Subject: Cleaning robots for our terminals

We run the cleaning in two airport terminals. At night we cope, but by day dust, grit, hair and ticket stubs collect faster than our staff can clear them. We need a self-driving robot that sweeps and vacuums dry stone and tile floors among passengers. We would take 50 a year.

It has to pass between queue posts and turn round there, so please stay within 800 mm across and 1.2 m high, and under 90 kg empty. It should clean a strip at least 550 mm wide, reach within 50 mm of a wall, and take litter up to 15 mm high. It works at up to 1 m/s for 3 hours and holds 5 kg or 10 litres of dirt. Our floors have 5° ramps and joints with steps of up to 10 mm.

Safety comes first. It must stop before stairs. A touch on a shoe or suitcase must stop it before anything rigid pushes. A sideways push of 70 N at the screen must not lean it more than 1°. Stop buttons, to IEC 60947-5-1, must be in reach from the back and from the screen. Noise should stay below 70 dB(A) at 1 m.

Our charging plates have two fingers, 96 mm apart, that rise under a parked robot and carry 20 A; a charge may take 4 hours. The robot carries our 12.1-inch touch screen, with a glass of 256 x 196 mm. Cleaners empty it and change its brushes themselves, and one person must be able to push a dead robot away.

We aim at a build cost of 20,000 euros, with tooling spread over two years. We understand that you and your usual suppliers cover casting, machining, sheet metal, welding, plastics, rubber, printing, finishing and electronics.

**Design reasoning**

## What the terminal asks of the machine

I take 80 kg empty and 85 kg full, or 834 N. Three cases size the drive and chassis:

- **Ramp:** 834 N x sin 5° = 73 N, rolling drag of 2 % = 17 N, and 0.5 m/s² = 43 N. That is 133 N, or 6.6 Nm at each 200 mm wheel.
- **Ramp foot:** with castors 264 mm ahead and behind, a wheel between them must drop 264 x sin 5° / 2 = 11.5 mm to stay on the floor.
- **Push at the screen:** 70 N at 1,032 mm shifts 70 x 1,032 / 480 = 150 N from one wheel to the other.

## A round body, with the dirt carried high

| Choice | Alternative | Why it loses |
|---|---|---|
| Round, 720 mm, wheels on the middle axis | Box, 720 x 600 mm | Its diagonal is 937 mm, so it can't turn within 800 mm |
| Wheels on sprung arms | Rigid axle between castors | It hangs 11.5 mm clear at a ramp foot |
| Bag in the upper body, fed by suction | Hopper beside the roller | In the 78 mm under the base, 10 litres take 0.128 m², over a third of the base disc |
| Vacuum-formed shells | Injection-moulded shells | Seven moulds at my estimate of 40,000 euros, over 100 robots, cost 2,800 euros each |

The 15 kg battery stands low on the base plate. Side frames carry a lower deck, and four profile posts an upper one. The scanner looks out through a slit between band and body.

## Keeping two wheels on the floor

Each gearmotor gives 0.48 Nm x 25 x 0.9 = 10.8 Nm, against 6.6 Nm. Two 6004 bearings carry the wheel, so the gearbox carries only torque.

Each spring gives 139 N. Through the arm that is 139 x 233 / 180 = 180 N at the tyre, and the drive's own weight brings it to about 230 N. The arm moves 15 mm each way. At the ramp foot about 125 N remains.

Soft springs alone would let a 150 N shift reach the stops. A 40 x 8 mm steel strip therefore joins the arms and twists when the body leans. Strip and springs give about 90 N/mm, so the wheel moves 1.7 mm and the body leans 0.4°.

The arm's pivot lies low and far ahead. Even so, braking takes 68/180 = 0.38 N off the tyre for each newton. At a grip of 0.5 the robot brakes at 2.3 m/s².

## Sweeping to the wall, then lifting the dirt

Two 150 mm side brushes, 496 mm apart, sweep 646 mm and feed a 450 mm roller. Each has 1.5 Nm, or 20 N at its tips. The roller's 60 W motor drives through an 18:54 belt and gives about 0.5 Nm, or 13 N at the bristles.

The roller head floats on links and gauge wheels. Rubber lips close it. The front lip leaves a 1.5 mm gap and ten notches, about 1,230 mm² in all, through which 20 l/s enters at 16 m/s. For taller litter a servo swings this lip clear. Lifting the flap takes about 0.1 Nm, and suction adds to it; the servo gives 0.3 Nm rated and 0.9 Nm stalled.

Air passes through a bag, a pleated filter and the fan, then a foam-lined muffler.

## Stopping for edges and ankles

Floor scanners meet the floor at a radius of 336 + 143 / tan 20° = 729 mm, at least 440 mm ahead of a castor's contact. From 1 m/s, with 0.1 s of delay, the robot stops in 320 mm.

Down a 5° ramp braking falls to 2.3 - 9.81 x sin 5° = 1.4 m/s², and a stop from 1 m/s would take about 450 mm. A tilt sensor on the electronics rack therefore has the safety relay hold the robot to 0.8 m/s on slopes above 3°: 0.8 x 0.1 + 0.8² / (2 x 1.4) = 0.31 m. At 3° it still stops from 1 m/s in 0.1 + 1 / (2 x 1.8) = 0.38 m.

Near anything it creeps at 0.08 m/s and stops in 9.4 mm. Coming off a ramp, with 125 N left on each tyre, braking falls to about 0.8 m/s² and the stop takes 80 x 0.1 + 80² / (2 x 800) = 12 mm. A contact strip behind each half of the skirt switches at 10 N. The bumper then slides up to 12 mm fore and aft, against 15 to 60 N from four springs. A round body turning on the spot pushes nothing sideways.

## Making fifty a year

| Pieces | Material | Process and what it asks |
|---|---|---|
| Shells, arches, tank | ABS, 3 and 4 mm | Vacuum formed and trimmed; shapes must leave the tool |
| Top panel, front window | PC, 3 mm | Vacuum formed and trimmed |
| Shell brackets, rails, sensor housings | ABS, PETG, PA12 | Printed; faces follow the shells |
| Base plate, decks | Aluminium 6061-T6, 6 and 5 mm | Laser cut, tapped, reamed |
| Frames, tray, rack | Galvanised DX51D, 1.5 and 2 mm | Laser cut and bent |
| Roller head | Steel S235 | Laser cut, bent, TIG welded, zinc plated |
| Arms, hubs, bearing housings | Aluminium 6061-T6 | Milled or turned |
| Axles; brush spindles; roller spindles and spacers | C45; 11SMnPb30; stainless 303 | Turned |
| Bumper hoops | Aluminium 5052-H32, 2 mm | Laser cut and rolled; rims and short ends chamfered, since cleaners handle them |
| Skirt and tyres; lips | EPDM and NR; EPDM | Compression moulded; cut from sheet |

Motors, castors, brushes, fan, battery, sensors, safety relay, hinge and lock are bought. At this volume none is worth developing.

## Cables, assembly and service

Cables run in saddles along the side frames and rise through grommets behind the electronics rack. Slack loops serve the arms, roller head, bumper and hood. A 60 A fuse and an isolator follow the battery.

The base plate takes castors, frames, wheel drives and roller head first. Decks, rack, hose and battery follow, then band, bumper and brushes. Shells, fan, tank and hood close it, and the rear shell goes on last.

For service, the hood opens with a key and four thumb screws free the tank cover. A screwdriver turns two latches on a bumper half. The side brush then pulls down and out, and on the left the roller follows after one thumb screw. A handle under the hood frees both wheel brakes.

## Check against the brief

| Target | Verdict |
|---|---|
| 800 mm across, 1.2 m high | Met: 720 mm and about 1,080 mm |
| Under 90 kg | Not shown yet: the estimate is 80 kg, or 83 kg with the larger battery below; all pieces must be added up, then a robot weighed |
| 550 mm strip, 50 mm from a wall | Strip met: 646 mm. Wall: 37 mm with the skirt against it, so it must steer within 13 mm of the wall; to be tested |
| 15 mm litter | Clearance met: 18 mm under the skirt; pickup to be tested |
| 1 m/s | Met: the motors allow 1.26 m/s, and the safety relay limits it, to 0.8 m/s on ramps above 3° |
| 3 hours | Unproven even when new: 1,536 Wh / 480 W = 3.2 h, but the 480 W is an estimate; ageing soon uses the margin, and at 80 % capacity it is missed: 2.6 h |
| 5 kg, 10 litres | Met: 11-litre bag |
| 5° ramps | Met for torque and wheel travel |
| 10 mm steps at joints | To be tested; the drive wheels need a grip near 0.5 |
| Stop before stairs | Met at a grip of 0.5 on steady slopes: 320 of 440 mm on the level, 380 mm at 3°, and 310 mm down a 5° ramp, where the tilt sensor holds it to 0.8 m/s; the stop at a ramp foot must be worked out; to be tested |
| Stop on touch | Met at creep speed at the skirt: 9.4 of 12 mm, or 10.3 mm down a ramp; no margin at a ramp foot, where it takes all 12 mm; missed at higher speeds, and at the shell above the skirt |
| Lean under 1° | Met: 0.4° |
| Stop buttons | Reach met: one on the back at 690 mm, one behind the screen at 1,020 mm. Their order must name IEC 60947-5-1 and ask for the maker's certificate |
| 70 dB(A) | To be tested |
| Charging plates, 4 hours | Contacts met, 96 mm apart; 60 Ah / 20 A = 3 h plus the final taper, to be tested |
| Screen | Met: opening 257 x 197 mm |
| Service by cleaners, pushing by hand | Provided for; to be tested |
| 20,000 euros | Not costed; formed shells, printed brackets and bought drives serve it, but prices for all pieces and tooling must be added up before release |

One weak spot stays open: lips and gauge wheels are reset by hand as the roller wears. I must ask the buyer whether cleaners can do this with spanners and hex keys.

## Bumps and battery life still to be cured

The model that follows lacks these changes. All of them hold up its release.

- The bumper can't absorb a collision at 1 m/s, so the scanners must prevent it. Their slowing field must allow for a passenger stepping in; its reach has to be worked out, and costs speed in crowds.
- At a ramp foot a stop uses the bumper's whole travel, so the safety relay's creep speed must come down from 0.08 to 0.07 m/s: 70 x 0.1 + 70² / (2 x 800) = 10.1 mm.
- An overhanging edge above the skirt can touch the shell unfelt. The shell needs contact strips too, at heights still to be worked out, on padding that yields 12 mm like the bumper: down a ramp the stop takes 80 x 0.1 + 80² / (2 x 1,400) = 10.3 mm.
- For 3 hours at 80 % capacity the battery needs 3 x 480 / 0.8 = 1,800 Wh, or 71 Ah. That adds about 3 kg and charges in 3.6 h, which leaves 0.4 h for the taper; this and the 480 W must be measured first.

design.py (build123d, millimetres) builds the pieces and their assembly, and ends with product, the parts list, where each made piece names the folder of its shop programs. Its other words: bodies: what moves as one, the first standing still; joins: how the copies of a body hold; joints: a tree, each at 0 in the pose drawn; stops: copies that meet at the end of a range; couples: gears, screws, belts and cables; followers: pushed along until they touch; rolls: how it runs on the floor; springs: their two ends; cables: drawn only; order: each copy with the way it comes from, and how far; show: about six seconds of the product at work; along: threaded on before the wire is fixed; bends: pressed aside as the other moves; carries: the load of its use; yearly: how many are made in a year; spec: the ratings, loads, sizes and flows of such a product; drives: what moves each axis; tools: tool points with their payload. Part 1 of 5:

FILE: design.py
"""Airport floor-cleaning robot: a sweeper and dry vacuum cleaner on two driven wheels. The front is -x, its left side -y."""
import functools
import math

from build123d import *


# ---------------------------------------------------------------- skin
# Level sections: height, front, back, half width, and how much fuller than an ellipse the corners are (per cent)
SKIN = [(230, -339, 338, 338, 0), (450, -337, 309, 321, 1), (650, -333, 276, 302, 3), (780, -327, 257, 284, 5), (860, -317, 246, 262, 5),
        (940, -286, 218, 217, 6), (1000, -238, 170, 167, 5), (1050, -174, 96, 107, 3), (1080, -103, 20, 44, 2)]
WALL, TRIM_WALL, BOND, SEAM = 4, 3, 0.2, 1
INSIDE = WALL + BOND  # depth of all that is bonded behind a shell
SLIT_LOW, SLIT_HIGH = 228, 255
CHIN_TOP, FRONT_LOW, LEDGE = 421, 453, 452
HOOD_SEAM, HOOD_GAP = 770, 4  # the seam runs on round the back, so that the hood draws off its tool
HOOD_PROUD = 3  # the hood stands so far out of the skin, and swings clear of the arch trims
SPINE, CHIN = 208, 145  # half widths of the strip between the arches, and of the panels under it
ARCH = [(-276, CHIN_TOP), (-267, 503), (-254, 597), (-237, 683), (-213, 754), (-178, 811), (-128, 855), (-68, 882), (20, 893), (96, 881), (137, 854), (160, 808), (178, 735), (201, 636), (226, 540), (250, LEDGE)]
ARCH_LAP, TRIM_TOP, TRIM_UNDER_SCREEN = 9, 975, 24
FRONT_HALF_LOW, FRONT_CORNER, WINDOW_LAP = 170, 40, 24
FINGER_NOTCH = (80, 12)  # under the front edge of the hood
BACK_EDGE = [(164, LEDGE + 2), (196, 632), (SPINE, HOOD_SEAM - HOOD_GAP / 2)]
FRONT_FLAT, BACK_FLAT = -245, 192  # flats on the upper corners, on which these two shells stand to be trimmed
ROUTED = 4.5  # least inside radius of a trimmed edge
SCREEN_SLOPE = 33
FACET = Plane((-158, 0, 962), x_dir=Vector(1, 0, 0).rotate(Axis.Y, -SCREEN_SLOPE), z_dir=Vector(0, 0, 1).rotate(Axis.Y, -SCREEN_SLOPE))
FACET_BLEND = 24
TOP_PANEL, TOP_PANEL_SHIFT, TOP_PANEL_DEEP = (396, 362, 97), 2, 40  # length, width and corner; how far it laps down the hood
SCREEN = (256, 196, 8)
SCREEN_FRAME, SCREEN_DEEP = 12, 18
CAMERA = (164, 28, 30)  # width, height, depth
CAMERA_Z, CAMERA_X = 726, -311
FLOOR_CAMERA_Z, FLOOR_CAMERA_X, FLOOR_CAMERA_TILT = 446, -313, 16  # it sees the floor from 0.4 m ahead of the skirt
LOUVRE, LOUVRE_Z = (116, 10), (650, 678)
SPEAKER_X, SPEAKER_PITCH = -314, 53
BACK_VENT, BACK_VENT_Z = (160, 10), (340, 362, 384, 600, 622, 644)
SONARS = [(874, 81), (553, 134), (553, 44), (385, 31)]  # height, and degrees round from the back
SENSOR_HOLE, SENSOR_L, HOOD_CAMERA = 15, 20, (820, 180)
STOP_BUTTON, HOOD_BUTTON, STOP_HOLE = (690, 25), (1020, 45), 22.5  # 22 mm buttons to IEC 60947-5-1, on the back and behind the screen
HOOD_LOCK, LOCK_HOLE = (800, 157), (19.2, 16.2)  # cut-out of a 19 mm cam lock: diameter, and across its flats
BACK_SCREWS = [(290, 15), (728, 17)]

# ---------------------------------------------------------------- skirt, band and slit
SKIRT = [(350, 18), (357, 32), (360, 64), (358, 94), (353, 106)]  # it slides 4 mm under the band
HOOP_R, HOOP_T, HOOP_Z = 345, 2, (22, 103)
# Each half of the bumper is a service panel: at either end it hangs on a peg, meets a spring contact, and is held by a quarter-turn latch
LATCH_Z, HOOK_ANGLE, PLUG_ANGLE, LATCH_ANGLE = 80, 1.5, 7, 12  # degrees from the end of a half
HOOK_PEG, HOOK_HEAD, HOOK_THREAD = (7, 2.5), (11, 2.7), 7  # DIN 923 M5
LATCH_STUD, LATCH_SOCKET, STRIP_PLUG = 5, (10, 12), (8, 13)  # diameters, and depths behind the hoop
SKIRT_HOLE = 11  # the latches' holes are left open
# The skirt is a thin skin that hangs from a land at its top; below this, nothing bears it but its ribs on the contact strip
SKIRT_WALL, SKIRT_LAND, SKIRT_RIB, SKIRT_RIB_Z = 2.5, 97, 5, (34, 49, 64)
STRIP, STRIP_Z, STRIP_R = (4, 44), 49, HOOP_R + HOOP_T + 0.05  # it runs from end to end of a half
BAND = [(346, 110), (340, SLIT_LOW), (322, SLIT_LOW)]
BAND_ROUND = 10
BAND_SLOT_Z, BAND_SLOT_ANGLE, BAND_SLOT_R, BAND_SLOT = 141, 14, 374, (80, 6)  # a saw cut: its blade and height
FLOOR_SCANNER, FLOOR_SCANNER_R, FLOOR_SCANNER_Z, FLOOR_SCANNER_TILT = (26, 12, 14), 336, BAND_SLOT_Z + 2, 20
FLOOR_SCANNER_SCREWS, POD_FLANGE = [(-9, 0), (9, 0)], (56, 32)
PLATE_EAR, SMALL_INSERT = 12, 6  # floor scanners and floor camera come out backward, each on a plate with two ears
BRACKET_ANGLES, BRACKET_R = (35, 90, 145), 310
LINER_R, LINER_FLOOR = (248, 268, 270, 328), SLIT_LOW - WALL - BOND
LINER_SCREW_R, LINER_SCREWS = 255, 6
PILLAR_HALF, PILLAR_R, PILLAR_SCREW = 93, (302, 331), (70, 306)

# ---------------------------------------------------------------- frame
BASE_Z, BASE_T, BASE_R = 96, 6, 330
BASE_TOP = BASE_Z + BASE_T
DECK_T, DECK_Z, DECK_R = 5, 260, 326
DECK_TOP = DECK_Z + DECK_T
UPPER_Z, UPPER_R, UPPER_X, UPPER_FRONT = 745, 278, -34, -270
UPPER_TOP = UPPER_Z + DECK_T
SHEET = 2
FRAME_Y, FRAME_FLANGE, FRAME_LENGTH, FRAME_SCREW_Y = 158, 24, 378, 145
FRAME_ENDS, PAD_FEET, FRAME_HEADS = (-179, 179), (58, 88), (-168, 0, 168)
PLAIN_FEET = (*FRAME_ENDS, *[-x for x in PAD_FEET])
FRAME_FEET = PLAIN_FEET + PAD_FEET
POST, POST_X, POST_Y = 30, (-160, 120), 170
SCANNER_X, SCANNER_Z, SCANNER_PITCH, SCANNER_HOLE = -298, 191, 40, 46
STAND_HALF, STAND_FOOT, STAND_WIDE = 50, 24, 44
BATTERY, BATTERY_X = (165, 260, 225), -125
BATTERY_POLES, POLE_H = [(50, 105), (50, 65), (-50, 105)], 12  # plus, minus, data socket
CHARGE_SOCKET = (32, 16, 10, 70)  # width, height, depth, and height in the front of the pack
TRAY_T, TRAY_LIP, TRAY_SCREW_Y, MAT_T = 1.5, 22, 90, 4
BATTERY_Z = BASE_TOP + TRAY_T + MAT_T
STRAP_WIDE, STRAP_SCREW_Y = 30, 166
STRAP_PAD, STRAP_PAD_Y, STRAP_GAP = (28, 40, 5), 105, 3.5
PEG_R, EAR_Y, EAR_PITCH, FRONT_EAR = 308, 260, 44, (-256, 60)
BACK_FOOT, BACK_BLOCK_W = (286, 40), 204
LUG_WIDE, LUG_HIGH, LUG_FOOT = 80, 40, 7
HINGE_X, HINGE_LENGTH, HINGE_LEAF, HINGE_SCREWS = 254, 120, 6, [(x, y) for x in (-46, -28) for y in (-42, 42)]
HINGE_LEAF_SCREWS = [(x, y) for x in (-46, -28) for y in (-22, 22)]
NOTCH_X, NOTCH_L, NOTCH_H, NOTCH_SAW = 280, 86, 12, 80  # a saw cut in the hood, for the hinge's knuckle
CATCH_X, CATCH_Z = -258, UPPER_TOP + LUG_FOOT
HOOD_OPEN, LOCK_TURN = 90, 90
LOCK_D, LOCK_FLAT, LOCK_L, LOCK_HEAD, LOCK_PLUG, LOCK_NUT = 19, 16, 20, (23, 2.5), 13, (22, 3)
LOCK_GRIP, LOCK_CAM, LOCK_CAMW, LOCK_CAMT, LOCK_HOOK = LOCK_L + 0.2, 35, 16, 2, (20, 28)
KEEPER_T, KEEPER_W, KEEPER_SCREWS = 3, 20, [(34, 0), (46, 0)]
RELEASE_AT, RELEASE_D, RELEASE_L, RELEASE_FLANGE, RELEASE_PITCH, RELEASE_PULL = (-100, -212), 18, 60, 3, 32, 20

# ---------------------------------------------------------------- wheels
WHEEL_R, WHEEL_W, RIM_R, TRACK = 100, 50, 90, 480
PIVOT_X, PIVOT_Z, PIVOT_D = -180, 68, 12  # low and far ahead: a newton of traction changes the load on the tyre by 0.4 N
ARM_Y, ARM_T, ARM_BAR, ARM_BOSS = 182, 30, 32, 74
ARM_IN, ARM_OUT = ARM_Y - ARM_T / 2, ARM_Y + ARM_T / 2
ARM_SWING = 4.8  # 15 mm up and down at the wheel
HEEL_Z, HEEL_THREAD = PIVOT_Z - ARM_BAR / 2, 14
ROLL_STRIP, ROLL_STRIP_X, ROLL_STRIP_PITCH = (40, 8), -152, 22
PILOT_D, GEARBOX_PCD, GEAR_RATIO = 40, 52, 25  # 60 mm gearbox frame
GEARBOX_L, MOTOR_L, BRAKE_L, ENCODER_L = 50, 66, 28, 16
BUFFER_D, BUFFER_H, BUFFER_GAP = 20, 25, 20
SPRING_X, SPRING_TOP_X, TAIL_T = 54, 51, 14  # the tail swings forward as it rises
TAIL_TOP = BASE_TOP + BUFFER_H + BUFFER_GAP + TAIL_T
SEAT_Z = TAIL_TOP + 2 * BUFFER_H + BUFFER_GAP
SEAT_T, SEAT_W, SEAT_FOOT, SEAT_WEB, SEAT_PITCH = 6, 44, 42, 83, 28
FORK_T, FORK_HALF, FORK_SPAN, FORK_SCREWS, FORK_DOWELS, DOWEL_HOLE = 4, ARM_T / 2 + 1.3, (-60, 20), (-38, -2), (-52, 12), 6.1
ARM_WELL, PAD_T, PAD_EDGE = (-146, 88), 6, 11  # each drive hangs on its pin and a pad, and drops out of its well
CASTOR_X, CASTOR_PITCH, CASTOR_D, CASTOR_TRAIL = 264, 46, 75, 21
# Turned pieces: (diameter, from, to) along the axis, outside and inside. The first three count from the arm's outer face.
HOUSING = [(PILOT_D - 0.04, -3, 0), (70, 0, 41)], [(34, -3, 3), (41.99, 3, 41)]  # K7 seat of two 6004 and a 25 x 42 x 7 seal
HOUSING_GROOVE = (44.5, 31, 32.85)  # DIN 472 42
AXLE = [(25, -25, 3), (20.01, 3, 32), (19.96, 32, 67.5), (12, 67.5, 90)], [(14, -25, -1)]  # k6 under the bearings
AXLE_RELIEF = (9.4, 67.5, 70.5)  # run-out of the M12 thread
AXLE_KEY, SOCKET_KEY = (6, 16, 58, 6.5), (5, 9.3, 20)  # DIN 6885: width, length, middle, floor; width, reach, depth
WHEEL_HUB = [(2 * RIM_R, 18, 68)], [(166, 18, 48), (20, 48, 68)]
HUB_KEYWAY, HUB_HOLES = (6, 12.8), (25, 56, 6)
INNER_SPACER = [(25, 0, 4)], [(20.1, 0, 4)]
OUTER_SPACER = [(41.9, 0, 4)], [(36, 0, 4)]
SEAL_SLEEVE = [(25, 0, 17)], [(20.05, 0, 17)]
PIN_CLIP = FORK_HALF + FORK_T + 0.2
PIVOT_PIN = [(PIVOT_D - 0.04, -PIN_CLIP - 2.5, PIN_CLIP + 2.5)], []
PIN_GROOVES = [(11.5, -PIN_CLIP - 1.1, -PIN_CLIP), (11.5, PIN_CLIP, PIN_CLIP + 1.1)]  # DIN 471 12
# Coil springs: wire, outside, active coils, free length, fitted length
WHEEL_SPRING = (3.2, 30, 10, 95, SEAT_Z - TAIL_TOP)  # 139 N, which puts 230 N on the tyre, and leaves 320 N on the castors
FLOAT_SPRING = (1.3, 20, 7, 64, 45)  # 12 N, which leaves 16 N on the gauge wheels
BUMPER_SPRING = (0.8, 8, 12, 34, 30)  # four give 15 to 60 N; braking throws the bumper forward with 9 N

# ---------------------------------------------------------------- bumper slides
# A contact strip switches at 10 N, before the slide moves; both bumper switches open after 1.3 mm and 30 N, wherever the ring is met.
BUMP, SLIDE_X, SLIDE_Y = 12, 270, 120
SWITCH_X, SWITCH_HOLE, SWITCH_H, SWITCH_STROKE = 232, 14, 26, (-1, 3)  # their contacts open at a lift of 0.7
SWITCH_ROLLER, SWITCH_WINDOW = (12, 4), (7, 6)
TAB_T, TAB_WAIST, TAB_HEAD, PLAY = 4, 24, 34, 0.3
TAB_Z = BASE_Z - PLAY - TAB_T / 2
CARRIER_T, CARRIER_H, CARRIER_ARC = 5, 36, 48
CARRIER_Z = TAB_Z - TAB_T / 2 - CARRIER_H
GUIDE_L, GUIDE_W, GUIDE_H, GUIDE_SCREWS = 50, 52, 11, [(15, -19), (-15, 19)]
SLIDE_PAD, SLIDE_PAD_X = (4, 2, 22), 21
SLIDE_PAD_Z = -PLAY - TAB_T - 0.05 - SLIDE_PAD[1]

# ---------------------------------------------------------------- brushes
BRUSH_X, BRUSH_Y, BRUSH_R, BRUSH_PCD = -138, 248, 75, 28  # close ahead of the wheels; the tufts reach the rim of the skirt
BRUSH_SPINDLE = [(18, 0, 25), (12, 25, 69)], [(8, 0, 15)]
BRUSH_TOP, BRUSH_PIN_Z, BRUSH_SET_Z = BASE_Z - 1, 64, 7
BRUSH_TERMINALS = 23.6  # apart; plus is the front one, and plus on it turns the shaft clockwise, seen from the floor
BRUSH_HUB = (60, 20, 34)  # with the bumper half off, it is pulled 8 mm down and out sideways
TUFT_D, TUFT_SLOPE = 6, 18
ROLLER_X, ROLLER_R, ROLLER_L, BRISTLE_BEND = 147, 40, 450, 2.5
ROLLER_Z = ROLLER_R - BRISTLE_BEND
LINK_L, LINK_Z, LINK_Y, LINK_T, LINK_W = 100, 50, 112, 4, 20
LINK_X = ROLLER_X - LINK_L
LUG_Y, LUG_T, LUG_SCREWS = LINK_Y + LINK_T + 1.2, 3, [(6, 20), (24, 20)]
FLOAT = 6.9
CASING_T, CASING_HALF, CASING_END, CASING_CUT, CASING_EDGE, CASING_TOP = 1.5, 44, ROLLER_L / 2 + 7, 19, 22, 43.5
CASING_LOW = CASING_EDGE - ROLLER_Z  # its walls end higher than the skirt, with a new roller
END_T, END_LOW, SKID_FLAT = 4, -28.5, 20
BLOCK, BLOCK_Z, BLOCK_PITCH, COVER_DOWEL, COVER_HOLE = (36, 20, 12), 18.5, 24, (4, 16), 4.1
ROLLER_HUB = [(23.8, -END_T, 0), (56, 0, 4), (36, 4, 13)], [(15, -END_T, 2), (22, 2, 5), (27.99, 5, 13)]  # M7 seat of a 6001, and a felt ring
ROLLER_HUB_PCD = 46
ROLLER_SPINDLE = [(14, -42, -5.8), (20, -5.8, -4.3), (14, -4.3, 5), (12.01, 5, 33)], []  # its collar keeps hair out of the hub
ROLLER_PIN_Z, SPINDLE_FLAT, SPINDLE_GROOVE = -18, (5.5, 12), (11.5, 13, 14.1)
BELT_PITCH, BELT_W, SMALL_TEETH, LARGE_TEETH = 3, 9, 18, 54  # HTD 3M, a belt of 113 teeth
BELT_SPAN, BELT_SET, BELT_MID, ROLLER_MOTOR_PCD = 114.2, 1.5, 19.5, 40  # the motor slides 1.5 mm each way to tension the belt
GUARD_R, GUARD_WALL, GUARD_DEEP, GUARD_TOP, GUARD_SCREWS = 29, 2, 36, 40, [(-31.5, 22), (31.5, 22)]
FLOAT_Y, FLOAT_CAP = 60, ([(12, 13.1, 45), (22, 45, 49)], [(6.5, 13.1, 35), (6, 35, 49)])
STUD_L = 80
GAUGE_X, GAUGE_Y, GAUGE_WHEEL, GAUGE_SET = 225, 158, (50, 19.5), (-2, 11)  # set up their slots, the wheels let the roller follow 6 mm of wear
GAUGE_SHOULDER, GAUGE_WASHER = 20, (12, 6.4, 1.6)
# Rubber lips close the casing all round. Each is clamped by open slots: it is set up as the roller wears (9 mm at the rear), or 4 mm down, and pulls out when the clamp is slack.
LIP_H, LIP_T, LIP_Z, LIP_RISE = 40, 2, 32, 9
CLAMP, CLAMP_STUDS, LIP_STUD_L = (420, 20, 2), (-201, -67, 67, 201), 12
CORNER_LIP, CORNER_Y, LIP_WASHER = 21, (CLAMP[0] / 2 + CASING_END) / 2, (12, 4.3, 1)  # beside the flap, behind the tyres
END_LIP, END_CLAMP_T, END_CLAMP_SCREWS, SPINDLE_ROOM = 2 * (CASING_HALF - CASING_T) - 1, 3, (-36, 36), 22
# Shut, the front lip passes the fan's 20 l/s at 16 m/s. For litter that the floor camera sees, a servo swings it forward and 22 mm clear of the floor.
LIP_NOTCH, LIP_NOTCHES, FRONT_GAP = (12, 5), 10, 1.5
FLAP_R, FLAP_Z, FLAP_OPEN, FLAP_TAB = 12, 56, 65, 12  # its axis lies so far ahead of the casing
FLAP_X = ROLLER_X - CASING_HALF - FLAP_R
SERVO, SERVO_SCREWS, HORN, HORN_SCREWS = (34, 20, 23), [(-10, -4), (-10, 4)], (20, 5), [(0, -7), (0, 7)]
FLAP_SHOULDER = 8  # the servo's horn alone locates the flap sideways: in the left bush it has 1.5 mm of end play each way
FLAP_EARS = {-1: LINK_Y - 2.5, 1: LINK_Y - SERVO[2] - HORN[1]}  # outer faces: at the left link's bush, and on the servo's horn
FLAP_PORT = (72, 62)

# ---------------------------------------------------------------- suction
HOSE_D, HOSE_WALL, HOSE_BEND, HOSE_Z, SPIGOT_L = 40, 3, 70, (116, 200, 520), 56  # the port lies where the V of the bristles gathers the dirt
HOSE_CUFF = (HOSE_D + 8, HOSE_D - 2, 24)
TANK_X, TANK, TANK_DEEP, TANK_DRAFT, TANK_FLANGE, TANK_ROUND = -36, (316, 256, 40), 225, 4, 29, 14
TANK_FLOOR = UPPER_TOP + WALL - TANK_DEEP
TANK_SCREWS = [(x, y) for x in (-80, 80) for y in (-148, 148)]
GASKET_T, GASKET_FITTED, GASKET_STOP, COVER_T = 7, 5, 10, 10
FILTER_D, FILTER_H = 100, 120
INLET_PIPE = [(HOSE_D, -WALL, 0), (56, 0, 4), (HOSE_D, 4, 28)], [(34, -WALL, 28)]  # flush outside, so that the tank lifts out for washing and for the fan
INLET_DROP, INLET_HOLE = 56, HOSE_D + 0.5  # in the left wall, so far under the rim: the dirt falls into the bag, and can't run back
HOSE_END, HOSE_RISER, COLLAR = 17, 104, (12, 15)  # from that wall's inner face: the hose outside, the bag's collar inside
# The hose ends on a dock under the deck; as the tank goes down on to its pegs, its sloping wall squeezes the dock's foam ring
DOCK_W, DOCK_STUB, DOCK_SEAL, DOCK_FITTED, DOCK_SCREWS = 68, 23, (62, 42, 15), 10, [(165, y) for y in (-24, 24)]
TANK_PEGS, TANK_PEG_L = [(x, 0) for x in (-178, 178)], 10
BAG_ROOM = 18  # the collar is drawn so far off the pipe
FAN_X, FAN_Y, FAN_Z, FAN_H, FAN_EYE = 40, 48, 472, 49, 44
FAN_MOUNT_R, FAN_LUG_T, ISOLATOR, FAN_SEAL = 82, 2.5, 15, (90, 50, 6)
MUFFLER_R, MUFFLER_WALL, LINING_T, EXHAUST_D = 75, 3, 15, 80
FAN_PILLAR_D, FAN_PILLAR_THREAD = 2 * (FAN_MOUNT_R - MUFFLER_R), 12
MUFFLER_H = FAN_Z - ISOLATOR - DECK_TOP
PRESSURE_PORT = (-20, -20)

# ---------------------------------------------------------------- electrics
RACK_X, RACK_Z, RACK_HALF, RACK_LIP, RACK_SCREW_Z = POST_X[1] + POST / 2, (300, 712), POST_Y + POST / 2, 16, (330, 690)
# Units on the rack: middle (y, z), case (width, height, depth)
COMPUTER, SAFETY_RELAY, PRECHARGE = ((-80, 640), (140, 96, 48)), ((-148, 520), (68, 92, 60)), ((5, 630), (16, 36, 14))
TILT_SENSOR = (5, 685), (22, 20, 16)  # down a ramp the robot needs longer to stop
CONTACTORS = [((y, 520), (50, 60, 60)) for y in (-86, -33)]
DRIVERS = [((y, 400), (66, 92, 30)) for y in (-120, -42, 36)]
FUSE, BUS_BAR = ((142, 400), (26, 70, 28)), ((100, 400), (46, 92, 22))
POWER_BOARD, SENSOR_BOARD = ((72, 530), (150, 120)), ((80, 645), (120, 70))
POWER_PLUGS = {"left brake": (-57, -52), "right brake": (-44, -52), "left brush": (-29, -52), "right brush": (-15, -52), "brake contacts": (14, -52), "drive rail": (32, -52),
               "logic rail": (54, -52), "computer": (-52, 52), "screen": (-20, 52), "to sensor board": (24, 52), "flap": (56, 52)}
SENSOR_PLUGS = {"left sonars": (-42, -29), "from power board": (19, -29), "right sonars": (51, -15),
                "computer CAN": (-42, 29), "hood switch": (-28, 29), "driver CAN": (-14, 29), "battery CAN": (14, 29), "fan": (28, 29), "bag pressure": (42, 29)}
BOARD_T, BOARD_LIFT, BOARD_EDGE, BOARD_HOLE, SOCKET = 1.6, 8, 5, 3.2, 8
ISOLATOR_AT, ANTENNA_AT, REED_AT = (-34, 212), (-34, -212), (-236, 0)
REED_H = 10
REED_MAGNET = (REED_AT[0], 7, UPPER_TOP + REED_H + 3)  # over one end of the reed; the catch's magnets lie level with its middle
DRAIN_AT = (204, 232)
DROP_SENSORS, DROP_PITCH = [(x, s * y) for s in (-1, 1) for x, y in ((-52, 302), (110, 292))], 30  # outside the wheels, for an edge that runs alongside
CHARGE_X, CHARGE_BLOCK, CHARGE_SCREWS = -92, (56, 130, 76), [(x, y) for x in (-18, 18) for y in (-73, 73)]
CONTACT_Y, CONTACT_W, CONTACT_SCREW_Z = 48, 26, (14, 30)  # outside the castor's track, and as low as the skirt
DECK_PORTS, PORT_D = [(186, -100), (186, 100), (20, -212), (20, 212), (-10, -58)], 40
SADDLE, SADDLE_X, SADDLE_Z = (20, 19), 52, (165, 205)  # its opening: along the wall, and out from it
UPPER_PORTS = [(176, -100)]
BASE_PORTS, BASE_PORT_D = [(s * 232, k * 78) for s in (-1, 1) for k in (-1, 1)], 20

CLEAR = {3: 3.4, 4: 4.5, 5: 5.5, 6: 6.6, 8: 9}
CLINCH_HOLE, RACK_NUT_HOLE, STANDOFF_HOLE = 8.75, 5.4, 4.2
PIN_FIT = 0.02  # a hole for a dowel pin is reamed so much under size
BREAK = 0.5  # chamfer of turned and milled edges
SHEET_BREAK = 0.3  # chamfer of cut strips that are too long for the tumbler
SIDES = (-1, 1)
UP, DOWN = (Align.CENTER, Align.CENTER, Align.MIN), (Align.CENTER, Align.CENTER, Align.MAX)
CUT, KEEP = Mode.SUBTRACT, Mode.INTERSECT


# ================================================================ the skin, from which every shell is cut
@functools.cache
def skin_curves():
    run = [0]
    for a, b in zip(SKIN, SKIN[1:]):
        run.append(run[-1] + math.hypot(b[0] - a[0], b[3] - a[3]))
    return [Edge.make_spline([row[k:k + 3] for row in SKIN], parameters=[s / run[-1] for s in run]).geom_adaptor() for k in (0, 2)]


def skin_point(t, degrees):
    """t runs from the lowest section (0) to the highest (1), the angle from the back round by +y."""
    (z, front, back), (_, half, full) = (Vector(curve.Value(t)) for curve in skin_curves())
    a = math.radians(degrees)
    swell = 1 + full / 200 * math.sin(2 * a) ** 2 * (1 + math.cos(a))
    return Vector((front + back) / 2 + swell * (back - front) / 2 * math.cos(a), swell * half * math.sin(a), z)


def skin_normal(t, degrees):
    return (skin_point(t, degrees + 0.1) - skin_point(t, degrees - 0.1)).cross(skin_point(min(t + 0.001, 1), degrees) - skin_point(max(t - 0.001, 0), degrees)).normalized()


def climb(below):
    """The t at which the skin stops being below something."""
    low, high = 0, 1
    while high - low > 1e-10:
        t = (low + high) / 2
        low, high = (t, high) if below(t) else (low, t)
    return low


def on_skin(z, degrees, depth=0):
    """A place on the skin, its z axis pointing out."""
    t = climb(lambda t: skin_point(t, 0).Z < z)
    out = skin_normal(t, degrees)
    return Plane(skin_point(t, degrees) - out * depth, x_dir=Vector(0, 0, 1).cross(out), z_dir=out).location


def on_hood(z, degrees):
    return on_skin(z, degrees, -HOOD_PROUD)


def under_skin(t, degrees, depth):
    return skin_point(t, degrees) - skin_normal(t, degrees) * depth


def levelled(ring):
    return [Vector(p.X, p.Y, ring[0].Z) for p in ring]


def lofted(rings):
    return Solid.make_loft([Wire(Edge.make_spline(list(ring), periodic=True, parameters=list(range(len(ring) + 1)))) for ring in rings])


@functools.cache
def skin(depth, sections=24, points=32):
    """The solid body that lies so deep under the outer face."""
    rings = [[under_skin(k / (sections - 1), 360 * j / points, depth) for j in range(points)] for k in range(sections)]
    return lofted([levelled(rings[0]), *rings[1:-1], levelled(rings[-1])])


@functools.cache
def crown(depth, sections=18, points=48, blend=5):
    """The body that lies so deep under the hood's face, which rolls over into the sloping flat for the screen."""
    start, lines, deep = climb(lambda t: skin_point(t, 0).Z < HOOD_SEAM - 40), [], FACET_BLEND - HOOD_PROUD
    for a in (360 * j / points for j in range(points)):
        end = climb(lambda t: (under_skin(t, a, deep) - FACET.origin).dot(FACET.z_dir) < -FACET_BLEND)
        centre, out = under_skin(end, a, deep), skin_normal(end, a)
        turn, about = out.get_angle(FACET.z_dir), Axis((0, 0, 0), out.cross(FACET.z_dir))
        even = sections * FACET_BLEND * math.radians(turn) / blend / (skin_point(end, a) - skin_point(end - 0.001, a)).length / 1000
        even = min(even, end - start)
        flank = [under_skin(end - even * f - (end - start - even) * f ** 2.5, a, depth - HOOD_PROUD) for f in (k / sections for k in range(sections, 0, -1))]
        lines.append(flank + [centre + out.rotate(about, turn * k / blend) * (FACET_BLEND - depth) for k in range(blend + 1)])
    rings = list(zip(*lines))
    return lofted([levelled(rings[0]), *rings[1:]])


def side_outline():
    """The side panel, seen from the side (x, z)."""
    with BuildSketch() as outline:
        with BuildLine():
            Spline(*ARCH)
            Polyline(ARCH[-1], (400, LEDGE), (400, SLIT_HIGH), (-400, SLIT_HIGH), (-400, CHIN_TOP), ARCH[0])
        make_face()
        fillet(outline.vertices().sort_by_distance((*ARCH[0], 0))[0], 8)
        fillet(outline.vertices().sort_by_distance((*ARCH[-1], 0))[0], ROUTED)
    return outline.sketch


def trim_outline():
    """The arch trim, seen from the side: it laps behind the side panel, and stops short of the screen."""
    arch = Edge.make_spline([Vector(p) for p in ARCH])
    inner = [arch @ (k / 24) + (arch % (k / 24)).rotate(Axis.Z, -90) * ARCH_LAP for k in range(1, 24)]
    front, back = (ARCH[0][0] + ARCH_LAP, CHIN_TOP - ARCH_LAP), (ARCH[-1][0] - 7, LEDGE - ARCH_LAP)
    under = FACET.offset(-TRIM_UNDER_SCREEN).origin
    with BuildSketch() as outline:
        with BuildLine():
            Spline(front, *inner, back)
            Polyline(back, (400, back[1]), (400, TRIM_TOP), (-400, TRIM_TOP), (-400, front[1]), front)
        make_face()
        with Locations(Location((under.X, under.Z), SCREEN_SLOPE)):
            Rectangle(1000, 300, align=(Align.CENTER, Align.MIN), mode=CUT)
    return outline.sketch


def front_outline():
    """The front panel, seen along x (y, z)."""
    top = HOOD_SEAM - HOOD_GAP / 2
    with BuildSketch() as outline:
        Polygon((-FRONT_HALF_LOW, FRONT_LOW), (FRONT_HALF_LOW, FRONT_LOW), (SPINE, top), (-SPINE, top), align=None)
        fillet(outline.vertices().group_by(Axis.Y)[0], FRONT_CORNER)
        with Locations((0, CAMERA_Z)):
            RectangleRounded(CAMERA[0] + 6, CAMERA[1] + 2, 8, mode=CUT)
        with Locations(*[(0, z) for z in LOUVRE_Z]):
            SlotOverall(*LOUVRE, mode=CUT)
        with Locations((0, top)):
            RectangleRounded(FINGER_NOTCH[0], 2 * FINGER_NOTCH[1], 10, mode=CUT)
    return outline.sketch


def back_outline():
    """The rear shell, seen along x (y, z)."""
    neck = (CHIN - SEAM, BACK_EDGE[0][1])
    with BuildSketch() as outline:
        with BuildLine():
            Polyline((0, SLIT_HIGH), (neck[0], SLIT_HIGH), neck, BACK_EDGE[0])
            ThreePointArc(*BACK_EDGE)
            Polyline(BACK_EDGE[-1], (0, BACK_EDGE[-1][1]), (0, SLIT_HIGH))
        make_face()
        fillet(outline.vertices().sort_by_distance((*neck, 0))[0], ROUTED)
        mirror(about=Plane.YZ)
        with Locations(*[(0, z) for z in BACK_VENT_Z]):
            SlotOverall(*BACK_VENT, mode=CUT)
        with Locations((0, HOOD_SEAM)):
            RectangleRounded(HINGE_LENGTH + 6, 2 * (HOOD_SEAM - UPPER_TOP + 2), ROUTED, mode=CUT)
    return outline.sketch


def strip_outline(low, high):
    with BuildSketch() as outline:
        with Locations((0, (low + high) / 2)):
            Rectangle(2 * (CHIN - SEAM), high - low)
    return outline.sketch


def shell(outline, plane, reach, depth=0, wall=WALL):
    """What lies of one layer of the skin behind an outline."""
    with BuildPart() as part:
        with BuildSketch(plane):
            add(outline)
        extrude(amount=abs(reach), dir=plane.z_dir * math.copysign(1, reach))
        add(skin(depth), mode=KEEP)
        add(skin(depth + wall), mode=CUT)
    return part.part


@functools.cache
def make_left_panel():
    with BuildPart() as part:
        add(shell(side_outline(), Plane.XZ.offset(CHIN), 250))
        with Locations(*[on_skin(z, -a) for z, a in SONARS]):
            Cylinder(SENSOR_HOLE / 2, 4 * WALL, mode=CUT)
    return part.part


def mirrored(left):
    with BuildPart() as part:
        mirror(left, about=Plane.XZ)
    return part.part


def make_right_panel():
    return mirrored(make_left_panel())


@functools.cache
def make_left_arch():
    return shell(trim_outline(), Plane.XZ.offset(CHIN), 250, INSIDE, TRIM_WALL)


def make_right_arch():
    return mirrored(make_left_arch())


def make_front_panel():
    return shell(front_outline(), Plane.YZ.offset(FRONT_FLAT), -200)


def make_chin_panel():
    return shell(strip_outline(SLIT_HIGH, CHIN_TOP), Plane.YZ, -400)


def make_front_window():
    return shell(strip_outline(CHIN_TOP - WINDOW_LAP, FRONT_LOW + WINDOW_LAP), Plane.YZ, -400, INSIDE, TRIM_WALL)


def make_rear_shell():
    with BuildPart() as part:
        add(shell(back_outline(), Plane.YZ.offset(BACK_FLAT), 200))
        with Locations(*[on_skin(z, s * a) for z, a in BACK_SCREWS for s in SIDES]):
            Cylinder(CLEAR[5] / 2, 4 * WALL, mode=CUT)
        with Locations(on_skin(*STOP_BUTTON)):
            Cylinder(STOP_HOLE / 2, 4 * WALL, mode=CUT)
    return part.part


def hood_window():
    """The opening for the screen, seen from above; the top panel hides its edge."""
    slope = math.radians(SCREEN_SLOPE)
    with BuildSketch() as window:
        with Locations((FACET.origin.X + WALL / 2 * math.sin(slope), 0)):
            RectangleRounded((SCREEN[0] + 2) * math.cos(slope) + WALL * math.sin(slope), SCREEN[1] + 2, 6)
    return window.sketch


LOCK_SEAT = on_hood(*HOOD_LOCK) * Rot(Z=-90)  # its x points down


def make_hood():
    with BuildPart() as part:
        with Locations((0, 0, HOOD_SEAM + HOOD_GAP / 2)):
            Box(800, 2 * SPINE, 400, align=UP)
        extrude(hood_window(), amount=1200, mode=CUT)
        with BuildSketch(Plane.XY.offset(HOOD_SEAM)):
            with Locations((NOTCH_X, 0)):
                SlotCenterToCenter(NOTCH_L, NOTCH_SAW, rotation=90)
        extrude(amount=NOTCH_H, mode=CUT)
        add(crown(0), mode=KEEP)
        add(crown(WALL), mode=CUT)
        with Locations(on_hood(*HOOD_CAMERA)):
            Cylinder(SENSOR_HOLE / 2, 4 * WALL, mode=CUT)
        with Locations(on_hood(*HOOD_BUTTON)):
            Cylinder(STOP_HOLE / 2, 4 * WALL, mode=CUT)
        with BuildSketch(Plane(LOCK_SEAT)):
            Circle(LOCK_HOLE[0] / 2)
            Rectangle(2 * LOCK_HOLE[0], LOCK_HOLE[1], mode=KEEP)
        extrude(amount=2 * WALL, both=True, mode=CUT)
    return part.part


def top_outline():
    with BuildSketch() as outline:
        with Locations((TOP_PANEL_SHIFT, 0)):
            RectangleRounded(*TOP_PANEL)
        RectangleRounded(SCREEN[0] + 1, SCREEN[1] + 1, SCREEN[2] + 0.5, mode=CUT)
    return outline.sketch


def make_top_panel():
    """A tinted cap on the hood, drawn with the screen's flat level."""
    with BuildPart() as part:
        extrude(top_outline(), amount=TOP_PANEL_DEEP, both=True)
        add(FACET.to_local_coords(crown(-BOND - TRIM_WALL)), mode=KEEP)
        add(FACET.to_local_coords(crown(-BOND)), mode=CUT)
    return part.part


def band_section(depth):
    """Half the section of all that lies so deep inside the lower band."""
    (foot, low), (shoulder, top), _ = BAND
    with BuildSketch() as section:
        Polygon((0, low), (foot - depth, low), (shoulder - depth * (1 - (foot - shoulder) / (top - low)), top - depth), (0, top - depth), align=None)
        fillet(section.vertices().sort_by_distance((shoulder, top, 0))[0], BAND_ROUND - depth)
    return section.sketch


def make_lower_band():
    with BuildPart() as part:
        with BuildSketch(Plane.XZ):
            add(band_section(0))
            add(band_section(WALL), mode=CUT)
            Rectangle(2 * BAND[-1][0], 600, mode=CUT)
        revolve(axis=Axis.Z)
        split(bisect_by=Plane.XZ.offset(SEAM / 2))
        with Locations(*[(*polar(BAND_SLOT_R, a), BAND_SLOT_Z) for a in (-BAND_SLOT_ANGLE, 180 + BAND_SLOT_ANGLE)]):
            Cylinder(BAND_SLOT[0] / 2, BAND_SLOT[1], mode=CUT)
    return part.part


def skirt_section():
    """A lip over the hoop's upper edge sets its height, and its lower edge hangs free."""
    crown, tip = SKIRT[2][0], STRIP_R + STRIP[0] + 0.05
    with BuildSketch() as full:
        with BuildLine():
            for (widest, knee, edge), way in ((SKIRT[2::-1], -1), (SKIRT[2:], 1)):
                belly = TangentArc(widest, knee, tangent=(0, way))
                TangentArc(knee, edge, tangent=belly % 1)
            Polyline(SKIRT[-1], (HOOP_R, SKIRT[-1][1]), (HOOP_R, SKIRT[0][1]), SKIRT[0])
        make_face()
    with BuildSketch() as hollow:
        with Locations((-SKIRT_WALL, 0)):
            add(full.sketch)
        Rectangle(crown, SKIRT_LAND, align=Align.MIN, mode=KEEP)
        with Locations(*[(0, z) for z in SKIRT_RIB_Z]):
            Polygon((tip, -SKIRT_RIB / 2), (crown, -SKIRT_RIB / 2 - 0.5), (crown, SKIRT_RIB / 2 + 0.5), (tip, SKIRT_RIB / 2), align=None, mode=CUT)
        Rectangle(STRIP_R, HOOP_Z[1] + 0.05, align=Align.MIN)
    with BuildSketch(Plane.XZ) as section:
        add(full.sketch)
        add(hollow.sketch, mode=CUT)
    return section.sketch


def radial(degrees, z):
    """A plane on the upright axis whose z points outward."""
    return Plane((0, 0, z), x_dir=(0, 0, 1), z_dir=(*polar(1, degrees), 0))


def at_both_ends(degrees, r, side=1):
    """Two places on a half of the bumper, so far from its rear and its front end."""
    return [radial(side * a, LATCH_Z).offset(r).location for a in (degrees, 180 - degrees)]


def make_bumper_skirt():
    with BuildPart() as part:
        revolve(skirt_section().faces(), Axis.Z, 180)
        add([place * rod(SKIRT_HOLE, 0, 20) for place in at_both_ends(LATCH_ANGLE, HOOP_R)], mode=CUT)
    return part.part


def polar(r, degrees):
    return r * math.cos(math.radians(degrees)), r * math.sin(math.radians(degrees))


# ================================================================ features that many pieces share
def block(x, y, z):
    """A box between limits."""
    return Solid.make_box(x[1] - x[0], y[1] - y[0], z[1] - z[0], Plane((x[0], y[0], z[0])))


def about(width):
    return -width / 2, width / 2


def rod(d, low, high, at=(0, 0), plane=Plane.XY):
    return Solid.make_cylinder(d / 2, high - low, Plane(plane.from_local_coords((*at, low)), x_dir=plane.x_dir, z_dir=plane.z_dir))


def rods(d, low, high, spots, plane=Plane.XY):
    return [rod(d, low, high, at, plane) for at in spots]


def discs(d, spots):
    return [Face(Wire.make_circle(d / 2, Plane((*at, 0)))) for at in spots]


def grid(dx, dy, middle=(0, 0)):
    return [(middle[0] + i * dx / 2, middle[1] + j * dy / 2) for i in SIDES for j in SIDES]


def rims(part):
    """The outline's edges on both faces of a flat piece."""
    return [edge for face in part.faces().filter_by(Plane.XY) for edge in face.outer_wire().edges()]


def circle_of(r, count, start=0, middle=(0, 0)):
    return [(middle[0] + x, middle[1] + y) for x, y in (polar(r, start + 360 * k / count) for k in range(count))]


def stepped(steps, inside=False):
    """The (r, z) line of a stepped shaft or bore, with every outer corner chamfered."""
    way, line = -1 if inside else 1, []
    for k, (d, low, high) in enumerate(steps):
        before, after = (min(BREAK, way * (d - steps[j][0]) / 2) if 0 <= j < len(steps) else BREAK for j in (k - 1, k + 1))
        line += [(d / 2 - way * before, low), (d / 2, low + BREAK)] if before > 0 else [(d / 2, low)]
        line += [(d / 2, high - BREAK), (d / 2 - way * after, high)] if after > 0 else [(d / 2, high)]
    return [p for k, p in enumerate(line) if k == 0 or math.dist(p, line[k - 1]) > 1e-6]


def turned(outside, inside, grooves=(), bore_grooves=()):
    """A turned piece about z, with its grooves."""
    bore = stepped(inside, True) or [(0, outside[0][1])]
    if not inside or inside[-1][2] < outside[-1][2]:
        bore = [*bore[:-2], (inside[-1][0] / 2, inside[-1][2]), (0, inside[-1][2])] if inside else bore
        bore.append((0, outside[-1][2]))
    with BuildPart() as part:
        with BuildSketch(Plane.XZ):
            Polygon(*stepped(outside), *bore[::-1], align=None)
            for d, low, high in (*grooves, *bore_grooves):
                with Locations((d / 2, (low + high) / 2)):
                    Rectangle(4, high - low, align=(Align.MIN if (d, low, high) in grooves else Align.MAX, Align.CENTER), mode=CUT)
        revolve(axis=Axis.Z)
    return part.part


def folded(path, t, width):
    """Sheet bent along y to a middle line (x, z), with inside radii of one thickness."""
    points = [Vector(p) for p in path]
    ways = [(b - a).normalized() for a, b in zip(points, points[1:])]
    mitres = [(a + b).rotate(Axis.Z, 90) * (t / 2 / (1 + a.dot(b))) for a, b in zip([ways[0], *ways], [*ways, ways[-1]])]
    with BuildPart() as part:
        with BuildSketch(Plane.XZ) as section:
            Polygon(*[p - m for p, m in zip(points, mitres)], *[p + m for p, m in zip(points, mitres)][::-1], align=None)
            for p, m, a, b in zip(points[1:], mitres[1:], ways, ways[1:]):
                inward = m * math.copysign(1, a.cross(b).Z)
                fillet(section.vertices().sort_by_distance(p + inward)[0], t)
                fillet(section.vertices().sort_by_distance(p - inward)[0], 2 * t)
        extrude(amount=width / 2, both=True)
    return part.part


# ================================================================ slit
def liner_section(depth):
    """Half the section of the liner's hat, so deep under its outer face."""
    _, top, foot, rim = LINER_R
    with BuildSketch() as section:
        Polygon((0, LINER_FLOOR - 20), (rim, LINER_FLOOR - 20), (rim, LINER_FLOOR - depth), (foot - depth, LINER_FLOOR - depth), (top - depth, DECK_Z - depth), (0, DECK_Z - depth), align=None)
        fillet(section.vertices().sort_by_distance((foot, LINER_FLOOR, 0))[0], 3 + depth)
        fillet(section.vertices().sort_by_distance((top, DECK_Z, 0))[0], 7 - depth)
    return section.sketch


LINER_HOLES = circle_of(LINER_SCREW_R, LINER_SCREWS)


def make_slit_liner():
    with BuildPart() as part:
        with BuildSketch(Plane.XZ):
            add(liner_section(0))
            add(liner_section(TRIM_WALL), mode=CUT)
            Rectangle(2 * LINER_R[0], 600, mode=CUT)
        revolve(axis=Axis.Z)
        add([rod(SCANNER_HOLE, 0, DECK_Z, (SCANNER_X, 0)), *rods(CLEAR[4], 0, DECK_Z, LINER_HOLES)], mode=CUT)
    return part.part


def make_slit_pillar():
    with BuildPart() as part:
        with BuildSketch(Plane.XY.offset(DECK_Z)) as plan:
            Circle(PILLAR_R[1])
            Circle(PILLAR_R[0], mode=CUT)
            Rectangle(2 * PILLAR_HALF, 400, align=(Align.CENTER, Align.MIN), mode=KEEP)
            fillet(plan.vertices(), 3)
        extrude(amount=SLIT_LOW + PLAY - DECK_Z)
        add(rods(3.3, DECK_Z - 14, DECK_Z, [(s * PILLAR_SCREW[0], PILLAR_SCREW[1]) for s in SIDES]), mode=CUT)
        add(block(about(2 * PILLAR_SCREW[0] - 20), (PILLAR_R[0] + 4, PILLAR_R[1] - 10), (SLIT_LOW + 4, DECK_Z)), mode=CUT)  # core
    return part.part


# ================================================================ what holds the shells
def make_band_bracket():
    with BuildPart() as part:
        with BuildSketch(Plane.XZ):
            add(band_section(WALL + 0.1))
        revolve(axis=Axis.Z)
        add(block((BASE_R, 400), about(40), (BASE_TOP + 10, BASE_TOP + 70)), mode=KEEP)
        with BuildSketch(Plane.XZ):
            Polygon((BRACKET_R - 10, BASE_TOP), (BASE_R + 2, BASE_TOP), (BASE_R + 2, BASE_TOP + 50), (BRACKET_R + 8, BASE_TOP + 11), (BRACKET_R - 10, BASE_TOP + 11), align=None)
        extrude(amount=12, both=True)
        add(rod(5, BASE_TOP, BASE_TOP + 9, (BRACKET_R, 0)), mode=CUT)
    return part.part


def shell_lug(place, reach, upstand, holes, hole):
    """An angle that stands on a deck and is bonded to the shell that lies toward its +x."""
    with BuildPart() as part:
        add(place * block((reach, 400), about(LUG_WIDE), (0, LUG_HIGH)))
        add([place * cut for cut in (block((0, upstand), about(200), (LUG_FOOT, 100)), *rods(hole, 0, LUG_FOOT, holes))], mode=CUT)
        add(skin(INSIDE), mode=KEEP)
    return part.part


def foot_lug(degrees):
    return shell_lug(Location((0, 0, DECK_TOP), degrees), PEG_R - 10, PEG_R + 11, [(PEG_R, 0)], 6.4)


@functools.cache
def make_left_foot():
    return foot_lug(-90)


def make_right_foot():
    return mirrored(make_left_foot())


def make_front_foot():
    return foot_lug(180)


@functools.cache
def make_left_ear():
    return shell_lug(Location((UPPER_X, 0, UPPER_TOP), -90), EAR_Y - 10, EAR_Y + 11, [(EAR_Y, y) for y in about(EAR_PITCH)], CLEAR[5])


def make_right_ear():
    return mirrored(make_left_ear())


def back_inserts(row):
    z, degrees = BACK_SCREWS[row]
    return [on_skin(z, s * degrees, INSIDE + 0.1) for s in SIDES]


HINGE_HOLES = [(HINGE_X + x, y) for x, y in HINGE_SCREWS]
BACK_FOOT_HOLES = [(BACK_FOOT[0], s * BACK_FOOT[1]) for s in SIDES]


def make_lower_back_rail():
    with BuildPart() as part:
        add(block((BACK_FOOT[0] - 10, 400), about(BACK_BLOCK_W), (DECK_TOP, DECK_TOP + LUG_FOOT)))
        add([block((BACK_FOOT[0] + 10, 400), (y - 17, y + 17), (DECK_TOP, DECK_TOP + LUG_HIGH)) for y in about(BACK_BLOCK_W - 34)])
        add([*rods(CLEAR[5], DECK_TOP, DECK_TOP + LUG_FOOT, BACK_FOOT_HOLES), *[p * rod(6, -10, 2) for p in back_inserts(0)]], mode=CUT)
        add(skin(INSIDE), mode=KEEP)
    return part.part


def make_upper_back_rail():
    with BuildPart() as part:
        add(block((HINGE_X - 56, 400), about(BACK_BLOCK_W), (UPPER_Z - LUG_FOOT, UPPER_Z)))
        add([block((HINGE_X - 22, 400), (y - 17, y + 17), (UPPER_Z - 30, UPPER_Z)) for y in about(BACK_BLOCK_W - 34)])
        add([*rods(CLEAR[5], UPPER_Z - LUG_FOOT, UPPER_Z, HINGE_HOLES), *[p * rod(6, -10, 2) for p in back_inserts(1)]], mode=CUT)
        add(skin(INSIDE), mode=KEEP)
    return part.part

def make_hinge_block():
    low = HOOD_SEAM + HINGE_LEAF
    with BuildPart() as part:
        with BuildSketch(Plane.XZ):
            with Locations((HINGE_X, low)):
                Polygon((-56, 0), (-8, 0), (-8, 8), (20, 8), (20, 70), (-18, 70), (-18, 12), (-56, 12), align=None)
        extrude(amount=HINGE_LENGTH / 2, both=True)
        add(rods(6, low, low + 10, [(HINGE_X + x, y) for x, y in HINGE_LEAF_SCREWS]), mode=CUT)
        add(skin(INSIDE - HOOD_PROUD), mode=KEEP)
    return part.part


def make_hood_catch():
    nose = REED_MAGNET[2] - CATCH_Z
    with BuildPart() as part:
        with BuildSketch(Plane.XZ):
            with Locations((CATCH_X, CATCH_Z)):
                Polygon((-10, 0), (10, 0), (10, nose), (29, nose), (29, nose + 8), (10, 28), (-52, 28), (-56, 48), (-100, 48), (-100, 18), (-10, 18), align=None)
        extrude(amount=20, both=True)
        add([rod(10.2, z, z + 3, (x, y)) for x, y, z in ((CATCH_X, 0, CATCH_Z), REED_MAGNET)], mode=CUT)
        add(skin(WALL + BOND / 2 - HOOD_PROUD), mode=KEEP)
    return part.part


CAMERA_SCREWS, CAMERA_RIM, POD_WALL = [(-45, 0), (45, 0)], 6, 3
CAMERA_PORT, FLOOR_SCANNER_PORT = (16, (-66, 0)), (9, (0, 0))
FRONT_EAR_HOLES = [(FRONT_EAR[0], s * FRONT_EAR[1]) for s in SIDES]


def sensor_back(x, z, size, tilt=0):
    """The back of a sensor whose lens is at x, z, and looks ahead and so many degrees down."""
    return Plane((x, 0, z), x_dir=(0, 1, 0), z_dir=Vector(1, 0, 0).rotate(Axis.Y, -tilt)).offset(size[2])


CAMERA_BACKS = [sensor_back(CAMERA_X, CAMERA_Z, CAMERA), sensor_back(FLOOR_CAMERA_X, FLOOR_CAMERA_Z, CAMERA, FLOOR_CAMERA_TILT)]
FLOOR_SCANNER_BACK = sensor_back(-FLOOR_SCANNER_R, FLOOR_SCANNER_Z, FLOOR_SCANNER, FLOOR_SCANNER_TILT)


def plate_screws(size):
    return [(x, 0) for x in about(size[0] + PLATE_EAR)]


def plate_outline(size, rim):
    with BuildSketch() as outline:
        RectangleRounded(size[0] + 2 * PLATE_EAR, size[1] + 2 * rim, 3)
    return outline.sketch


def pod_pockets(back, size):
    """A way right through for the sensor, and holes for the inserts that take its plate."""
    return [back.location * block(about(size[0] + 2 * PLAY), about(size[1] + 2 * PLAY), (-100, 0)), *rods(4, -SMALL_INSERT - 1, 0, plate_screws(size), back)]


def sensor_plate(size, rim, screws, port):
    with BuildPart() as part:
        with BuildSketch():
            add(plate_outline(size, rim))
            add(discs(CLEAR[3], screws + plate_screws(size)) + discs(port[0], [port[1]]), mode=CUT)
        extrude(amount=SHEET)
    return part.part


def make_camera_plate():
    return sensor_plate(CAMERA, CAMERA_RIM, CAMERA_SCREWS, CAMERA_PORT)


def make_scanner_plate():
    return sensor_plate(FLOOR_SCANNER, POD_WALL, FLOOR_SCANNER_SCREWS, FLOOR_SCANNER_PORT)


def make_camera_housing():
    """A box behind the recess, through which its camera comes out forward."""
    seat, back = CAMERA_BACKS[0], CAMERA_X + CAMERA[2] + POD_WALL
    with BuildPart() as part:
        with BuildSketch(seat.offset(POD_WALL)):
            RectangleRounded(CAMERA[0] + 18, CAMERA[1] + 2 * CAMERA_RIM, 4)
        extrude(amount=-100)
        with BuildSketch(seat):
            Rectangle(CAMERA[0] + 2 * PLAY, CAMERA[1] + 2 * PLAY)
        extrude(amount=-100, mode=CUT)
        add([*rods(CLEAR[3], 0, POD_WALL, CAMERA_SCREWS, seat), rod(CAMERA_PORT[0], 0, POD_WALL, CAMERA_PORT[1], seat)], mode=CUT)
        add(skin(INSIDE), mode=KEEP)
        add(block((back - 10, back), about(2 * FRONT_EAR[1] + 24), (CAMERA_Z + CAMERA[1] / 2 + 2, CATCH_Z)))
        add(block((back - 10, FRONT_EAR[0] + 10), about(2 * FRONT_EAR[1] + 24), (UPPER_TOP, CATCH_Z)))
        add([*rods(CLEAR[5], UPPER_TOP, CATCH_Z, FRONT_EAR_HOLES), rod(10.2, CATCH_Z - 3, CATCH_Z, (CATCH_X, 0))], mode=CUT)
    return part.part


def make_floor_camera_housing():
    """A sleeve that is bonded behind the front window."""
    with BuildPart() as part:
        with BuildSketch(CAMERA_BACKS[1]):
            add(plate_outline(CAMERA, CAMERA_RIM))
        extrude(amount=-100)
        add(pod_pockets(CAMERA_BACKS[1], CAMERA), mode=CUT)
        add(skin(INSIDE + TRIM_WALL + BOND), mode=KEEP)
    return part.part


def make_floor_scanner_pod():
    """A sleeve that is bonded behind a slot of the lower band."""
    with BuildPart() as part:
        with BuildSketch(FLOOR_SCANNER_BACK):
            add(plate_outline(FLOOR_SCANNER, POD_WALL))
        extrude(amount=-27)
        with BuildSketch(Plane.YZ.offset(-FLOOR_SCANNER_R)):
            with Locations((0, BAND_SLOT_Z)):
                RectangleRounded(*POD_FLANGE, 4)
        extrude(amount=-20)
        add(pod_pockets(FLOOR_SCANNER_BACK, FLOOR_SCANNER), mode=CUT)
        with BuildSketch(Plane.XZ):
            add(band_section(WALL + 0.1))
        revolve(axis=Axis.Z, mode=KEEP)
    return part.part


# The keeper's tongue lies in the hook of the lock's cam, 1 mm over its finger; its x points inward
TONGUE, LOCK_INWARD = (LOCK_SEAT * Pos(LOCK_HOOK[1] - 1 - KEEPER_T / 2, -KEEPER_W / 2, -LOCK_GRIP - LOCK_CAMT / 2)).position, -Plane(LOCK_SEAT).z_dir
KEEPER, KEEPER_H = Location((TONGUE.X, TONGUE.Y, UPPER_TOP), math.degrees(math.atan2(LOCK_INWARD.Y, LOCK_INWARD.X))), round(TONGUE.Z - UPPER_TOP, 1)
KEEPER_PATH = [(-7, KEEPER_H), (22, KEEPER_H), (22, KEEPER_T / 2), (KEEPER_SCREWS[1][0] + 6, KEEPER_T / 2)]


def make_lock_keeper():
    with BuildPart() as part:
        add(folded(KEEPER_PATH, KEEPER_T, KEEPER_W))
        add(rods(CLEAR[4], 0, KEEPER_T, KEEPER_SCREWS), mode=CUT)
    return part.part


SPEAKER = Plane((SPEAKER_X, 0, sum(LOUVRE_Z) / 2), x_dir=(0, 1, 0), z_dir=(1, 0, 0))


def make_speaker_baffle():
    with BuildPart() as part:
        with BuildSketch(SPEAKER):
            RectangleRounded(LOUVRE[0] + 14, 72, 6)
            Circle(28, mode=CUT)
        extrude(amount=-40)
        with BuildSketch(SPEAKER.offset(-3)):
            RectangleRounded(LOUVRE[0] + 2, LOUVRE_Z[1] - LOUVRE_Z[0] + LOUVRE[1] + 4, 4)
        extrude(amount=-40, mode=CUT)
        add(rods(2.3, -10, 0, grid(SPEAKER_PITCH, SPEAKER_PITCH), SPEAKER), mode=CUT)
        add(skin(INSIDE), mode=KEEP)
    return part.part


# ================================================================ frame
def spots(place, holes):
    return [tuple((place * Pos(*hole)).position)[:2] for hole in holes]


GUIDES = [Location((i * SLIDE_X, j * SLIDE_Y, BASE_Z), 90 - 90 * j) for i in SIDES for j in SIDES]
DROPS = [Pos(*spot, BASE_TOP) for spot in DROP_SENSORS]
SWITCHES = [Location((s * SWITCH_X, -SLIDE_Y, BASE_TOP), 90) for s in SIDES]
GUIDE_HOLES = [spot for place in GUIDES for spot in spots(place, GUIDE_SCREWS)]
DROP_HOLES, SWITCH_HOLES = ([spot for place in places for spot in spots(place, [(x, 0) for x in about(DROP_PITCH)])] for places in (DROPS, SWITCHES))
CASTOR_HOLES = [spot for s in SIDES for spot in grid(CASTOR_PITCH, CASTOR_PITCH, (s * CASTOR_X, 0))]
BRUSH_HOLES = [spot for s in SIDES for spot in circle_of(BRUSH_PCD / 2, 4, 45, (BRUSH_X, s * BRUSH_Y))]
FORK_HOLES, FORK_PINS = ([(PIVOT_X + x, s * ARM_Y) for s in SIDES for x in row] for row in (FORK_SCREWS, FORK_DOWELS))
SEAT_HOLES = [(SPRING_X, ARM_Y + y) for y in about(SEAT_PITCH)]
PAD_HOLES = [(x, FRAME_SCREW_Y) for x in PAD_FEET]
LUG_HOLES = [(LINK_X + x, s * (LUG_Y + LUG_T - y)) for s in SIDES for x, y in LUG_SCREWS]
FOOT_HOLES, PLAIN_HOLES, HEAD_HOLES = ([(x, s * FRAME_SCREW_Y) for s in SIDES for x in row] for row in (FRAME_FEET, PLAIN_FEET, FRAME_HEADS))
STAND_PITCH = 2 * (STAND_HALF + STAND_FOOT) - 18, STAND_WIDE - 22
STAND_HOLES = grid(*STAND_PITCH[::-1], (SCANNER_X, 0))
TRAY_HOLES, STRAP_HOLES = ([(BATTERY_X, s * y) for s in SIDES] for y in (TRAY_SCREW_Y, STRAP_SCREW_Y))
BRACKET_HOLES = [polar(BRACKET_R, s * a) for s in SIDES for a in BRACKET_ANGLES]
CHARGE_HOLES = spots(Pos(CHARGE_X, 0), CHARGE_SCREWS)
POSTS = [(x, s * POST_Y) for x in POST_X for s in SIDES]
PEGS = [(0, -PEG_R), (0, PEG_R), (-PEG_R, 0)]
PILLAR_HOLES = grid(2 * PILLAR_SCREW[0], 2 * PILLAR_SCREW[1])
FAN_HOLES = circle_of(FAN_MOUNT_R, 3, 0, (FAN_X, FAN_Y))
EAR_HOLES = [(UPPER_X + x, s * EAR_Y) for s in SIDES for x in about(EAR_PITCH)]
TANK_HOLES, TANK_PINS = (spots(Pos(TANK_X, 0), holes) for holes in (TANK_SCREWS, TANK_PEGS))
KEEPER_HOLES = spots(KEEPER, KEEPER_SCREWS)
RELEASE_HOLES = [(RELEASE_AT[0] + x, RELEASE_AT[1]) for x in about(RELEASE_PITCH)]
# On the tank's wall: its z points into the tank, its y down the wall
TANK_AT, INLET = Pos(TANK_X, 0, UPPER_TOP), Pos(0, -TANK[1] / 2, WALL) * Rot(X=TANK_DRAFT - 90) * Pos(0, INLET_DROP)
DOCK_AT, DOCK_INLET = TANK_AT * Rot(Z=-90), Plane(Rot(Z=90) * INLET)  # the dock's x points away from the tank
DOCK_HOLES = spots(DOCK_AT, DOCK_SCREWS)
RISER, HOSE_MOUTH = ((TANK_AT * INLET * Pos(Z=-out)).position for out in (HOSE_RISER, HOSE_END))
HOSE_PATH = [Vector(ROLLER_X, 0, HOSE_Z[0]), Vector(ROLLER_X, 0, HOSE_Z[1]), Vector(RISER.X, RISER.Y, HOSE_Z[2]), RISER, HOSE_MOUTH]
